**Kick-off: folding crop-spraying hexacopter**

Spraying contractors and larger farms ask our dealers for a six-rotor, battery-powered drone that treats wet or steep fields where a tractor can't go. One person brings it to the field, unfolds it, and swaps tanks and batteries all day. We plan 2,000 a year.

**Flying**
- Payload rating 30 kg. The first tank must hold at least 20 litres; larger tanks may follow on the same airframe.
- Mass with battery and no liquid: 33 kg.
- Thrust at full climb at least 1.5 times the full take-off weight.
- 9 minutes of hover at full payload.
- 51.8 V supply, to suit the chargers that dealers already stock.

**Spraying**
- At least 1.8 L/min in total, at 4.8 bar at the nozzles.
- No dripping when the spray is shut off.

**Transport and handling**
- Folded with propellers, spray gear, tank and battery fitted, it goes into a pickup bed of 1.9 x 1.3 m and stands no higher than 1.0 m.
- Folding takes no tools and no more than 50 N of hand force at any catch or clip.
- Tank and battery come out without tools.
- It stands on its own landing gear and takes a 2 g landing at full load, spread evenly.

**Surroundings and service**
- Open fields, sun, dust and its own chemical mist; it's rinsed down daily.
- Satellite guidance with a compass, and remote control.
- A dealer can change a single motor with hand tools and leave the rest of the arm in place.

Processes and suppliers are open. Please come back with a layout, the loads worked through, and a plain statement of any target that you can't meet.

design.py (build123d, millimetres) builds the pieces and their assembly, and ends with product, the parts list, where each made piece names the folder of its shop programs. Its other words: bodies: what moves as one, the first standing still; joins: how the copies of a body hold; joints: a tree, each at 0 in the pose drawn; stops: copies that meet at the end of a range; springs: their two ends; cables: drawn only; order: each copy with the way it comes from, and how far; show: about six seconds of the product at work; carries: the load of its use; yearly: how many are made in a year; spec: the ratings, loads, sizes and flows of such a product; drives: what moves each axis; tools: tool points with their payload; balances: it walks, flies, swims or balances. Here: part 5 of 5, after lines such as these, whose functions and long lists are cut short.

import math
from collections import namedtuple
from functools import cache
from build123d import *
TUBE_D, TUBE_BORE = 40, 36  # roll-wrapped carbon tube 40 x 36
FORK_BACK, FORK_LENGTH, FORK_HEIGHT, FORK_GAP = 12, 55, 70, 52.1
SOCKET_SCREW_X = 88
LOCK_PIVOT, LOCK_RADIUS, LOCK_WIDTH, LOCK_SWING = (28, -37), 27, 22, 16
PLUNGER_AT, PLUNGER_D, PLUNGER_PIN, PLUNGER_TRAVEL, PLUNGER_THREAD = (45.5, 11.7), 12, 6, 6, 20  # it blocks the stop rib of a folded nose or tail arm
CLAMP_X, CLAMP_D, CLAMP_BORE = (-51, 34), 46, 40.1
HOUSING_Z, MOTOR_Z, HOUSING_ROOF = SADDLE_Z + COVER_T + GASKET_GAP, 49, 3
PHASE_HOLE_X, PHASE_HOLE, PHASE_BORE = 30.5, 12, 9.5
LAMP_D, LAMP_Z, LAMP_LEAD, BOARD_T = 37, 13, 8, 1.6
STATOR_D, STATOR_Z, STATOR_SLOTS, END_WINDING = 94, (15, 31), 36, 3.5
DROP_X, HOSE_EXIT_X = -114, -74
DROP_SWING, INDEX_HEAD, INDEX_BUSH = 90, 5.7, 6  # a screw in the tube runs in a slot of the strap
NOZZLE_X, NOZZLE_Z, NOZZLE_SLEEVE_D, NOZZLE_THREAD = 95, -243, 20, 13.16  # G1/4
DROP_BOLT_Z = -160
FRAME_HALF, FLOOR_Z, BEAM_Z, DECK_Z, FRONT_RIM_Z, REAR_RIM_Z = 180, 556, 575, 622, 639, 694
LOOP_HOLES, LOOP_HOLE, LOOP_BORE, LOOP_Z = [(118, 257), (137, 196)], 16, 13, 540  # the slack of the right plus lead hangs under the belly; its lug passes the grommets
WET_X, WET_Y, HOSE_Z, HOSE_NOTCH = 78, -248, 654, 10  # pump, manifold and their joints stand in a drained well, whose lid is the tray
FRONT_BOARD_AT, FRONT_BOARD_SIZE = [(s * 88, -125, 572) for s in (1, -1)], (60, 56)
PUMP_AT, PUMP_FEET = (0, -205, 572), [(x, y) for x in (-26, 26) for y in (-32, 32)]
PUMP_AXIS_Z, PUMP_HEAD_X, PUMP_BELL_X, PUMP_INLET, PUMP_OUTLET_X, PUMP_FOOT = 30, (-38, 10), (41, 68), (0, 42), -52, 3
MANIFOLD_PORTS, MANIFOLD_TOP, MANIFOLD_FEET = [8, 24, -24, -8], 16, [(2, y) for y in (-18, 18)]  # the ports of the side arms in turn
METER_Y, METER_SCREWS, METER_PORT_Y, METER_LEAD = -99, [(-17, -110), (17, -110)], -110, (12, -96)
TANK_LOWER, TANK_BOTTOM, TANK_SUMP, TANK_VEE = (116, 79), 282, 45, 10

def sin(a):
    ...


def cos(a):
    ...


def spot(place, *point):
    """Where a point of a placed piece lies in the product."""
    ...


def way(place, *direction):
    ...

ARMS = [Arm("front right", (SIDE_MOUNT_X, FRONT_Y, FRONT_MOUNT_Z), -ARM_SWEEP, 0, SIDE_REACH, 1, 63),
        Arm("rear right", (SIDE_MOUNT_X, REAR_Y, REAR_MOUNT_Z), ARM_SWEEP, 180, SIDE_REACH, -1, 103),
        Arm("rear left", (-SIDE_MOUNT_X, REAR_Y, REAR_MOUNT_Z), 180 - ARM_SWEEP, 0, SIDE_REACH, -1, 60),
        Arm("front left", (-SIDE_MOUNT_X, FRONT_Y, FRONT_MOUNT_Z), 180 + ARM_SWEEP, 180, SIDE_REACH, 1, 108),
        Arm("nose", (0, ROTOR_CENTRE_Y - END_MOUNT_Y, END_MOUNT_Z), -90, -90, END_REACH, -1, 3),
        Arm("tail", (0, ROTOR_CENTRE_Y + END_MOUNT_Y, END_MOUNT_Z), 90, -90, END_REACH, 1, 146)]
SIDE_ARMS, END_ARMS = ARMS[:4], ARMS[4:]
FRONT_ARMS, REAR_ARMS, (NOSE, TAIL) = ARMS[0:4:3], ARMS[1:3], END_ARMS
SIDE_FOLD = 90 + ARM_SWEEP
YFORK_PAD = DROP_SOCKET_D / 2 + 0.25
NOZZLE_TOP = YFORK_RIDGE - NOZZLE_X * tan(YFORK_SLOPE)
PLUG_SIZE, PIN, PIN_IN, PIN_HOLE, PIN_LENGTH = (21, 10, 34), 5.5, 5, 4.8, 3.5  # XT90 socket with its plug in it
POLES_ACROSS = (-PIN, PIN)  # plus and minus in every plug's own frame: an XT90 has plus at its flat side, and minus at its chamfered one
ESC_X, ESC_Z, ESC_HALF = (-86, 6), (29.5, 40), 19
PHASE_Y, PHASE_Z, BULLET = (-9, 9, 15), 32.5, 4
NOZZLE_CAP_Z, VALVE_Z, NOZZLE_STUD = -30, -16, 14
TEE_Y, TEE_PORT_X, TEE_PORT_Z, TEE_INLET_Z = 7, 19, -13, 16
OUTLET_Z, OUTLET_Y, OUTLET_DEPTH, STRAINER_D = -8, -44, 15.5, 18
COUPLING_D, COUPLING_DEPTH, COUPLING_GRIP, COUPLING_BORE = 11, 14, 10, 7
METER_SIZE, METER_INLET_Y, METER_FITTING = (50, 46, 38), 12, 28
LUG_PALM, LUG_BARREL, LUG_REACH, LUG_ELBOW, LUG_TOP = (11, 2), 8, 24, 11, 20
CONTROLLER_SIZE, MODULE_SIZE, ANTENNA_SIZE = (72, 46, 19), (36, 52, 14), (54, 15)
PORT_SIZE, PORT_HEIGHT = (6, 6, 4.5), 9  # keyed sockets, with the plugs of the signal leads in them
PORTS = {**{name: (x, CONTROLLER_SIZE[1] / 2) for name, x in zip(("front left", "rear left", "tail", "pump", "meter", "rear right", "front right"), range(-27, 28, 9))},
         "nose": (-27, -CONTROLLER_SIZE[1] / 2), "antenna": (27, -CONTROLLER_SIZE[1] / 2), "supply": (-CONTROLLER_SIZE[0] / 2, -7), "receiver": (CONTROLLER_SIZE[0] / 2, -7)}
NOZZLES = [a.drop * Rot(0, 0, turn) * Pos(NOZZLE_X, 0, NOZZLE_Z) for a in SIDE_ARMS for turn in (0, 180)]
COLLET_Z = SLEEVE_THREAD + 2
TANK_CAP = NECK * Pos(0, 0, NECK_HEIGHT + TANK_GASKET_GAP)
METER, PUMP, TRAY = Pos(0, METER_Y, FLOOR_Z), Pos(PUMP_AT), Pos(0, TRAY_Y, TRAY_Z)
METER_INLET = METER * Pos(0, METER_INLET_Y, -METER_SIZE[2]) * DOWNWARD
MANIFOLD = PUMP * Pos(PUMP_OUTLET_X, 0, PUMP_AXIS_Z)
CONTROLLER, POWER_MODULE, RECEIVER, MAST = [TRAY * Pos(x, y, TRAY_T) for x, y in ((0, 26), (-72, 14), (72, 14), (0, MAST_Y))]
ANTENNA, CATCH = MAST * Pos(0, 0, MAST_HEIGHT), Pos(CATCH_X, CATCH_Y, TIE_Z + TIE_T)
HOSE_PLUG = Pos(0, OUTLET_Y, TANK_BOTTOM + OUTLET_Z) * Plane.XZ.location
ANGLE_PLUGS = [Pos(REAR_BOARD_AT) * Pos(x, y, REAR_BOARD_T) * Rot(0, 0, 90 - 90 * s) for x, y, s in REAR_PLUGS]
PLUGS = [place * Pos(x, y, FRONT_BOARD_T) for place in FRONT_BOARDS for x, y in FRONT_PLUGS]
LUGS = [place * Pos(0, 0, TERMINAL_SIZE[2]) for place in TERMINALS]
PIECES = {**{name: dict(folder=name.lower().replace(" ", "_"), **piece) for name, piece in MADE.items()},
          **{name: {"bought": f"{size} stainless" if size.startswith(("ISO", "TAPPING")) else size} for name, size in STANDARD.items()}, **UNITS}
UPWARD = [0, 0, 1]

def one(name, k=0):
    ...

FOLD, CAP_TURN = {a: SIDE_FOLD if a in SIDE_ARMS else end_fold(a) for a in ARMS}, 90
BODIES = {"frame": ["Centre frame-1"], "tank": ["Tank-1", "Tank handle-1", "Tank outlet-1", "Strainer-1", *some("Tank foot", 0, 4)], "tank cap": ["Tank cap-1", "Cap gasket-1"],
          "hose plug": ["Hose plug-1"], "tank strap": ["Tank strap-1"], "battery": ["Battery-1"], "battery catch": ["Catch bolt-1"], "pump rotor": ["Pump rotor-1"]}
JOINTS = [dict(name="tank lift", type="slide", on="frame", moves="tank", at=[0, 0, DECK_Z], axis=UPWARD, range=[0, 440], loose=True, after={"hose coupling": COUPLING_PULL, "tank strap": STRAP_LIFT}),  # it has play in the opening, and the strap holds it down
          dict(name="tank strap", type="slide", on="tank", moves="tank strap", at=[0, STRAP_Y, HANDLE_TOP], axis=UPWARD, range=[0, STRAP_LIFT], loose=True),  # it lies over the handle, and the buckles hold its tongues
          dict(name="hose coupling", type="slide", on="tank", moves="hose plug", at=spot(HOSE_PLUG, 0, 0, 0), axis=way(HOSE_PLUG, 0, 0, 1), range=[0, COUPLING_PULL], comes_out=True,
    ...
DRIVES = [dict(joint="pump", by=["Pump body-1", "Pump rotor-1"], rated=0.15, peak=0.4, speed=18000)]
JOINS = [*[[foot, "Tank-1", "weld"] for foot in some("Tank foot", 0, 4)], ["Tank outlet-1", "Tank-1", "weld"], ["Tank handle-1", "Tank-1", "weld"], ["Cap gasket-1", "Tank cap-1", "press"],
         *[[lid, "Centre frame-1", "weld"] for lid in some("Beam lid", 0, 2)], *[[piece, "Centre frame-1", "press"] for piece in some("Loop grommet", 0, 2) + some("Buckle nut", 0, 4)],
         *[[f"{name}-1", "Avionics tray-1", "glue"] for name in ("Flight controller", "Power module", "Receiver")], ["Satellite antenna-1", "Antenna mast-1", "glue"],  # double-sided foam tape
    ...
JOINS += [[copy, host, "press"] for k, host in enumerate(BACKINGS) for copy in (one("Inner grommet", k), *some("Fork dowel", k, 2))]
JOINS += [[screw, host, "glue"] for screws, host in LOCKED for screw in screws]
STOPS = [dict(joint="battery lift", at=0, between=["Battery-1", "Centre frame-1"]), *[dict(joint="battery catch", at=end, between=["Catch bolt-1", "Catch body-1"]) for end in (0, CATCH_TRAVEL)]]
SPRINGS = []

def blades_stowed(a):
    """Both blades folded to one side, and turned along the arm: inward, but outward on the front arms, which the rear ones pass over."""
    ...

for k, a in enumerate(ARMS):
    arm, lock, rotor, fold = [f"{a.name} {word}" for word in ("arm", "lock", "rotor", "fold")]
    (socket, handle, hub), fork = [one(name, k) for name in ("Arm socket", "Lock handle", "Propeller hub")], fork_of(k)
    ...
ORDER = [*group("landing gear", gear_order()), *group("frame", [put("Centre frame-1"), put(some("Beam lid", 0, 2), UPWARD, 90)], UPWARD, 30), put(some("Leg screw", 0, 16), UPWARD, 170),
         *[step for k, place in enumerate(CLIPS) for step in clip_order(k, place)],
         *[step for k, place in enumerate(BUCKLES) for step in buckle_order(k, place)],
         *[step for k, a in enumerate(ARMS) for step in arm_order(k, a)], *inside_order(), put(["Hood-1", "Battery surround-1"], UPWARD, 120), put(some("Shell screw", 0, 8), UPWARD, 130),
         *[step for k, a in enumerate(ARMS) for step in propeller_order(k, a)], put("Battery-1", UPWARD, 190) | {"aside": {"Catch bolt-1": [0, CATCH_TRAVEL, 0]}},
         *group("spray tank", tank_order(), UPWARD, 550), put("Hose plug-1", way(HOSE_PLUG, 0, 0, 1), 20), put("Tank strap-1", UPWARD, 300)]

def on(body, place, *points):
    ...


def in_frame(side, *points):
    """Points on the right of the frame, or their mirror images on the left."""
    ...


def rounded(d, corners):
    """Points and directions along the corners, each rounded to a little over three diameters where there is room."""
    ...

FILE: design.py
def cable(d, finish, through):
    return {"d": d, "finish": finish, "through": [[body, [round(v, 2) for v in at], [round(v, 4) for v in along]] for body, at, along in through]}


def run(d, finish, corners):
    return cable(d, finish, rounded(d, corners))


MAIN_D, POWER_D, PHASE_D, SIGNAL_D, HOSE_D = 8, 5.5, 4, 3, 8  # 16 mm2, 10 and 12 AWG
RED, LEAD, HOSE = "red rubber", "black rubber", "clear"
# Each arm's leads and hose pass its hinge in one stiff braided sleeve, which is tied at the inner grommet and so pushes them back into the tube as the arm is spread
HINGE_LANE, COIL_R, COIL_FROM, COIL_SHORT = 4, 12.5, 145, 165  # four lanes through each hinge
ARM_PLUGS = dict(zip(ARMS, (PLUGS[0], ANGLE_PLUGS[0], ANGLE_PLUGS[1], PLUGS[4], PLUGS[1], ANGLE_PLUGS[2])))


def coil(a, start):
    """Loose turns in the tube: 100 mm of slack, of which a folded hinge draws 95."""
    quarters = 17 if a in SIDE_ARMS else 13
    step, points = (a.reach - COIL_SHORT - COIL_FROM) / quarters, []
    for i in range(quarters + 1):
        angle = start - 90 * i
        along = Vector(way(a.root, step * 2 / math.pi, a.side * COIL_R * sin(angle), -COIL_R * cos(angle))).normalized()
        points.append((f"{a.name} arm", Vector(spot(a.root, COIL_FROM + i * step, a.side * COIL_R * cos(angle), COIL_R * sin(angle))), along))
    return points


def from_port(name, length):
    """Straight out of one of the flight controller's sockets."""
    at = Vector(*PORTS[name], PORT_HEIGHT)
    out = Vector(math.copysign(1, at.X), 0) if abs(at.X) == CONTROLLER_SIZE[0] / 2 else Vector(0, math.copysign(1, at.Y))
    return on("frame", CONTROLLER, at - out * PORT_SIZE[0] / 2, at + out * length)


def from_plug(place, pin, length):
    """Straight out of an XT90 plug, at one pole or, for a twin lead, between both."""
    ends = PLUG_SIZE[2], PLUG_SIZE[2] + length
    return on("frame", place, *[(s, pin, PLUG_SIZE[1] / 2) if place in ANGLE_PLUGS else (pin, 0, s) for s in ends])


def through_arm(a, d, finish, feed, entry, lane, end):
    """From the frame through the hinge, in the lane (across, up) that it joins so far behind the wall, and along the tube to its end."""
    y, z = a.side * lane[0], lane[1]
    hinge = on("frame", a.root, *[(x, y * HINGE_LANE, z * HINGE_LANE) for x in (-entry, FORK_BACK)])
    socket = on(f"{a.name} arm", a.root, *[(SOCKET_SCREW_X + x, y * HINGE_LANE, z * HINGE_LANE) for x in (-15, 15)])
    return cable(d, finish, rounded(d, feed + hinge + socket) + coil(a, math.degrees(math.atan2(lane[1], lane[0]))) + rounded(d, end))


def power_feed(a, pin):
    """From one pole of the arm's plug to its hinge, and how far behind the wall it joins its lane."""
    plug, plus = ARM_PLUGS[a], pin == POLES_ACROSS[0]
    if a in REAR_ARMS:
        return from_plug(plug, pin, 29 + a.side * pin / 1.5), 32
    if a is TAIL:
        start = from_plug(plug, pin, 0)[:1]
        return start, TAIL.mount[1] - start[0][1].Y
    if a is NOSE:
        return (from_plug(plug, pin, 29) + in_frame(1, (85, -172, 635), (85, -261, 633)), 37) if plus else (from_plug(plug, pin, 34) + in_frame(1, (85, -182, 643), (85, -261, 643)), 30)
    if a.side > 0:
        return from_plug(plug, pin, 25) + in_frame(1, (100, -170, 634) if plus else (111, -166, 633)), 30
    return (from_plug(plug, pin, 25) + in_frame(-1, (96, -168, 631)), 36) if plus else (from_plug(plug, pin, 30) + in_frame(-1, (108, -184, 640)), 30)


def signal_feed(a):
    side = -1 if a is TAIL else a.side
    if a is NOSE:
        return from_port(a.name, 71) + in_frame(1, (-27, -267, 635)), 30
    if a in FRONT_ARMS:
        return from_port(a.name, 10) + in_frame(side, (116, -146, 668), (119, -163, 650), (119, -163, 597)), 28
    if a in REAR_ARMS:
        return from_port(a.name, 19) + in_frame(side, (30, -105, 629), (134, -106, 628), (139, -107, 608), (137, 96, 612), (123, 120, 612), (122.5, 173, 612), (122, 190, 640)), 27
    return from_port(a.name, 22) + in_frame(side, (20, -101, 624), (130, -102, 623), (133, -104, 605), (132, 94, 607), (123, 114, 607), (122, 182, 607), (119, 204, 624), (119, 228, 624), (104, 229, 652), (40, 256, 654), (20, 274, 638)), 34


def hose_feed(a):
    port = MANIFOLD_PORTS[ARMS.index(a)]
    y, start = PUMP_AT[1] + port, on("frame", MANIFOLD, (-10, port, 6), (-10, port, HOSE_Z - PUMP_AT[2] - PUMP_AXIS_Z))
    if a in FRONT_ARMS:
        return start + in_frame(a.side, (108, y, HOSE_Z)), 48
    over = [(129.6, y, HOSE_Z)] if a.side > 0 else [(116, y, HOSE_Z), (129.6, -178, HOSE_Z)]
    return start + in_frame(a.side, *over, (129.6, -110, 599), (129.6, 172, 599)), 36


def arm_leads(a):
    arm, drop, s = f"{a.name} arm", f"{a.name} drop", a.side

    def past_hose(y, z):
        return on(arm, a.pod, (DROP_X - 14, s * y, z), (CLAMP_X[0], s * y, z))

    leads = []
    for pin, finish in zip(POLES_ACROSS, (RED, LEAD)):
        y = math.copysign(1, pin)
        end = past_hose(*((6, 8) if y * s < 0 else (11, 0))) + on(arm, a.pod, (23, y * 3.2, 0), (23, y * 3.2, 36), (ESC_X[1], y * 3.2, 36))
        leads.append(through_arm(a, POWER_D, finish, *power_feed(a, pin), (y * s, 1), end))
    leads.append(through_arm(a, SIGNAL_D, LEAD, *signal_feed(a), (1, -1), past_hose(-7, -7) + on(arm, a.pod, (-10, 0, 10), (16.2, 0, 12), (16.2, 0, 31.2), (ESC_X[1], 0, 31.2))))
    for y, turn in zip(PHASE_Y, (-120, 120, 0)):
        x, dy = PHASE_HOLE_X + 2.4 * cos(turn), 2.4 * sin(turn)
        leads.append(run(PHASE_D, LEAD, on(arm, a.pod, (ESC_X[1] + BULLET, y, PHASE_Z), (x, 0.6 * y + dy / 2, PHASE_Z), (x, dy, MOTOR_Z - HOUSING_ROOF), (x, dy, MOTOR_Z + STATOR_Z[0] - END_WINDING))))
    leads.append(run(2, LEAD, on(arm, a.pod, (ESC_X[1], -14, 38), (15, -14, 38), (26.6, 0, 38), (26.6, 0, LAMP_LEAD), (CLAMP_X[1] + LAMP_Z, 0, LAMP_LEAD))))
    if a in SIDE_ARMS:
        inlet, far = YFORK_PAD + TEE_Y, -TUBE_D / 2 - 7
        end = on(arm, a.hose_exit, (DROP_X - 14 - HOSE_EXIT_X, 0, far), (0, 0, far), (0, 0, 32)) + on(drop, a.drop, (12, inlet, -100), (12, inlet, DROP_BOLT_Z + 4))
        leads.append(through_arm(a, HOSE_D, HOSE, *hose_feed(a), (-1, -1), end))
        leads += [run(6, HOSE, on(drop, a.drop, (x * 10, inlet, DROP_BOLT_Z + TEE_PORT_Z), (x * 42, inlet, DROP_BOLT_Z + TEE_PORT_Z), (x * NOZZLE_X, 0, -176), (x * NOZZLE_X, 0, NOZZLE_TOP - 5))) for x in (-1, 1)]
    return leads


def main_lead(i):
    """From lug i of the rear board to its front board; the even ones are plus."""
    side, plus = (1, -1)[i // 2], i % 2 == 0
    start, end = on("frame", LUGS[i], (LUG_REACH, 0, LUG_BARREL / 2 + 0.2)), Vector(spot(LUGS[4 + i], LUG_ELBOW, 0, LUG_TOP))
    z = start[0][1].Z
    aft = [(116, 261, z), (120, 259, 601), (127, 226, 593), (146, 176, 593)] if plus else [(113, 279, z), (129, 262, 606), (130, 228, 604), (147, 176, 604)]
    if plus and side > 0:
        aft = [(*LOOP_HOLES[0], z), *[(*hole, LOOP_Z) for hole in LOOP_HOLES], (*LOOP_HOLES[1], 593)]
    lane, y, top = (157, -144, 653) if end.Y < FRONT_BOARD_AT[0][1] else (166, -113, 646)
    return run(MAIN_D, RED if plus else LEAD, start + in_frame(side, *aft, (lane, 145, aft[-1][2]), (lane, y, 596), (lane, y, top)) + in_frame(1, (end.X, end.Y, top), end))


PUMP_BACK = PUMP_AT[1] + 25
CABLES = [*[lead for a in ARMS for lead in arm_leads(a)], *[main_lead(i) for i in range(4)],
          run(5, LEAD, from_plug(PLUGS[2], 0, 19) + in_frame(1, (60, -125, 627), (0, -134, 588), (0, PUMP_BACK, 588))),  # pump supply
          run(SIGNAL_D, LEAD, from_port("pump", 16) + in_frame(1, (-12, -133, 630), (-13, -133, 582), (0, -146, 581), (0, PUMP_BACK, 581))),  # pump speed
          run(SIGNAL_D, LEAD, from_port("meter", 19) + in_frame(1, (*METER_LEAD, 610), (*METER_LEAD, FLOOR_Z))),
          run(5, LEAD, from_plug(PLUGS[5], 0, 30) + in_frame(-1, (75, -131, 675), (75, -159, 675))),  # power module's supply
          *[run(SIGNAL_D, LEAD, from_port(name, 18)) for name in ("supply", "receiver")],
          run(SIGNAL_D, LEAD, from_port("antenna", 40) + on("frame", ANTENNA, (14, -18, -30), (14, -18, 0))),
          run(10, HOSE, on("hose plug", HOSE_PLUG, (0, 0, 2), (0, 0, OUTLET_Y - METER_Y - METER_INLET_Y)) + on("frame", METER_INLET, (0, 0, 60), (0, 0, 12))),
          run(10, HOSE, on("frame", METER, (0, METER_PORT_Y - METER_Y, 0), (0, METER_PORT_Y - METER_Y, 46)) + on("frame", PUMP, (PUMP_INLET[0], PUMP_INLET[1] - 12, PUMP_AXIS_Z))),
          run(6, "grey rubber", on("tank cap", TANK_CAP, (0, 0, 10), (0, 0, 38), (40, -12, 38), (40, -12, 8)))]  # breather

SPRAYING = {**{f"{a.name} rotor": a.hand * 720 for a in ARMS}, "pump": 720}
STOWED = {name: angle + SPRAYING.get(name, 0) for a in ARMS for name, angle in blades_stowed(a).items()}
SHOW = [{"light": True, "seconds": 0.3}, {"move": SPRAYING, "seconds": 2.4, "steady": True},
        {"move": {name: angle for name, angle in STOWED.items() if name not in SPRAYING}, "seconds": 0.6},
        {"move": {**{name: angle for name, angle in STOWED.items() if name in SPRAYING}, **{f"{a.name} lock": -LOCK_SWING for a in ARMS}, **{f"{a.name} drop": a.side * DROP_SWING for a in REAR_ARMS}}, "seconds": 0.6},
        {"move": {f"{a.name} fold": SIDE_FOLD for a in REAR_ARMS}, "seconds": 0.9},
        {"move": {f"{a.name} fold": FOLD[a] for a in ARMS if a not in REAR_ARMS}, "seconds": 1}, {"move": {f"{a.name} plunger": PLUNGER_TRAVEL for a in END_ARMS}, "seconds": 0.3}]

product = {
    "name": "Crop-spraying hexacopter",
    "yearly": 2000,
    "pieces": PIECES,
    "bodies": BODIES,
    "joins": JOINS,
    "joints": JOINTS,
    "stops": STOPS,
    "springs": SPRINGS,
    "drives": DRIVES,
    "tools": [{"on": "Tank-1", "at": [0, 0, DECK_Z], "payload_kg": 30}],  # the aircraft's rating; the tank as drawn takes 22 litres
    "balances": True,
    # Rails:
    #   51.8 V: battery (155 A in hover, 360 A at full climb, 540 A for seconds at the controllers' limits; fused) > 400 A blade plug, 600 A peak > rear board
    #     > two pairs of 16 mm2 mains on bolted lugs (the right one 53 A, 121 A, 181 A) > front boards. Every XT90 has plus at its flat side, and carries one load.
    #   51.8 V, 5 A fuse on each front board: the pump on the right, the power module on the left. One socket of the left board is spare, and has a blank plug.
    #   5 V, 3 A: power module > flight controller > receiver, satellite antenna, flow meter.
    #   5 V, 0.5 A: from each speed controller to its lamp board, by a twin lead.
    # Loads and inputs:
    #   Each rotor motor: three 12 AWG phase leads (42 A in hover, 72 A at full climb, 116 A while it speeds up) from its 150 A sensorless speed controller,
    #     which has a 10 AWG pair (26 A, 60 A, limited to 90 A) from an XT90 plug and a signal lead from the flight controller.
    #     The rear and tail arms plug into the rear board, the front and nose arms into the front boards. No brakes, encoders or fans.
    #   Pump: own driver, 1.2 A twin lead, speed lead from the flight controller. Flow meter: pulse lead to the flight controller.
    #   Stop: the remote disarms all drives through the receiver; unlatching the battery and lifting it off its plug cuts every rail.
    "cables": CABLES,
    "order": ORDER,
    "show": SHOW,
    "carries": [{"on": ["Tank-1"], "newtons": 300}],
    "spec": {"grams": 33000, "volts": 51.8, "watts": 8000, "run_hours": 0.15,
             "loads": [*[{"on": one("Propeller hub", k), "newtons": 185, "way": UPWARD} for k in (0, 4)], {"in": "Nozzle body-1", "bar": 4.8}],
             "flows": [{"of": "water", "bar": 0.05, "in": [0, 0, TANK_BOTTOM + 60], "out": spot(HOSE_PLUG, 0, 0, COUPLING_GRIP - 2), "bore": 3},
                       {"of": "water", "bar": 4.8, "in": spot(NOZZLES[0], 0, 0, COLLET_Z - 2), "out": spot(NOZZLES[0], 0, 0, NOZZLE_CAP_Z - 22), "bore": 3}]},
}
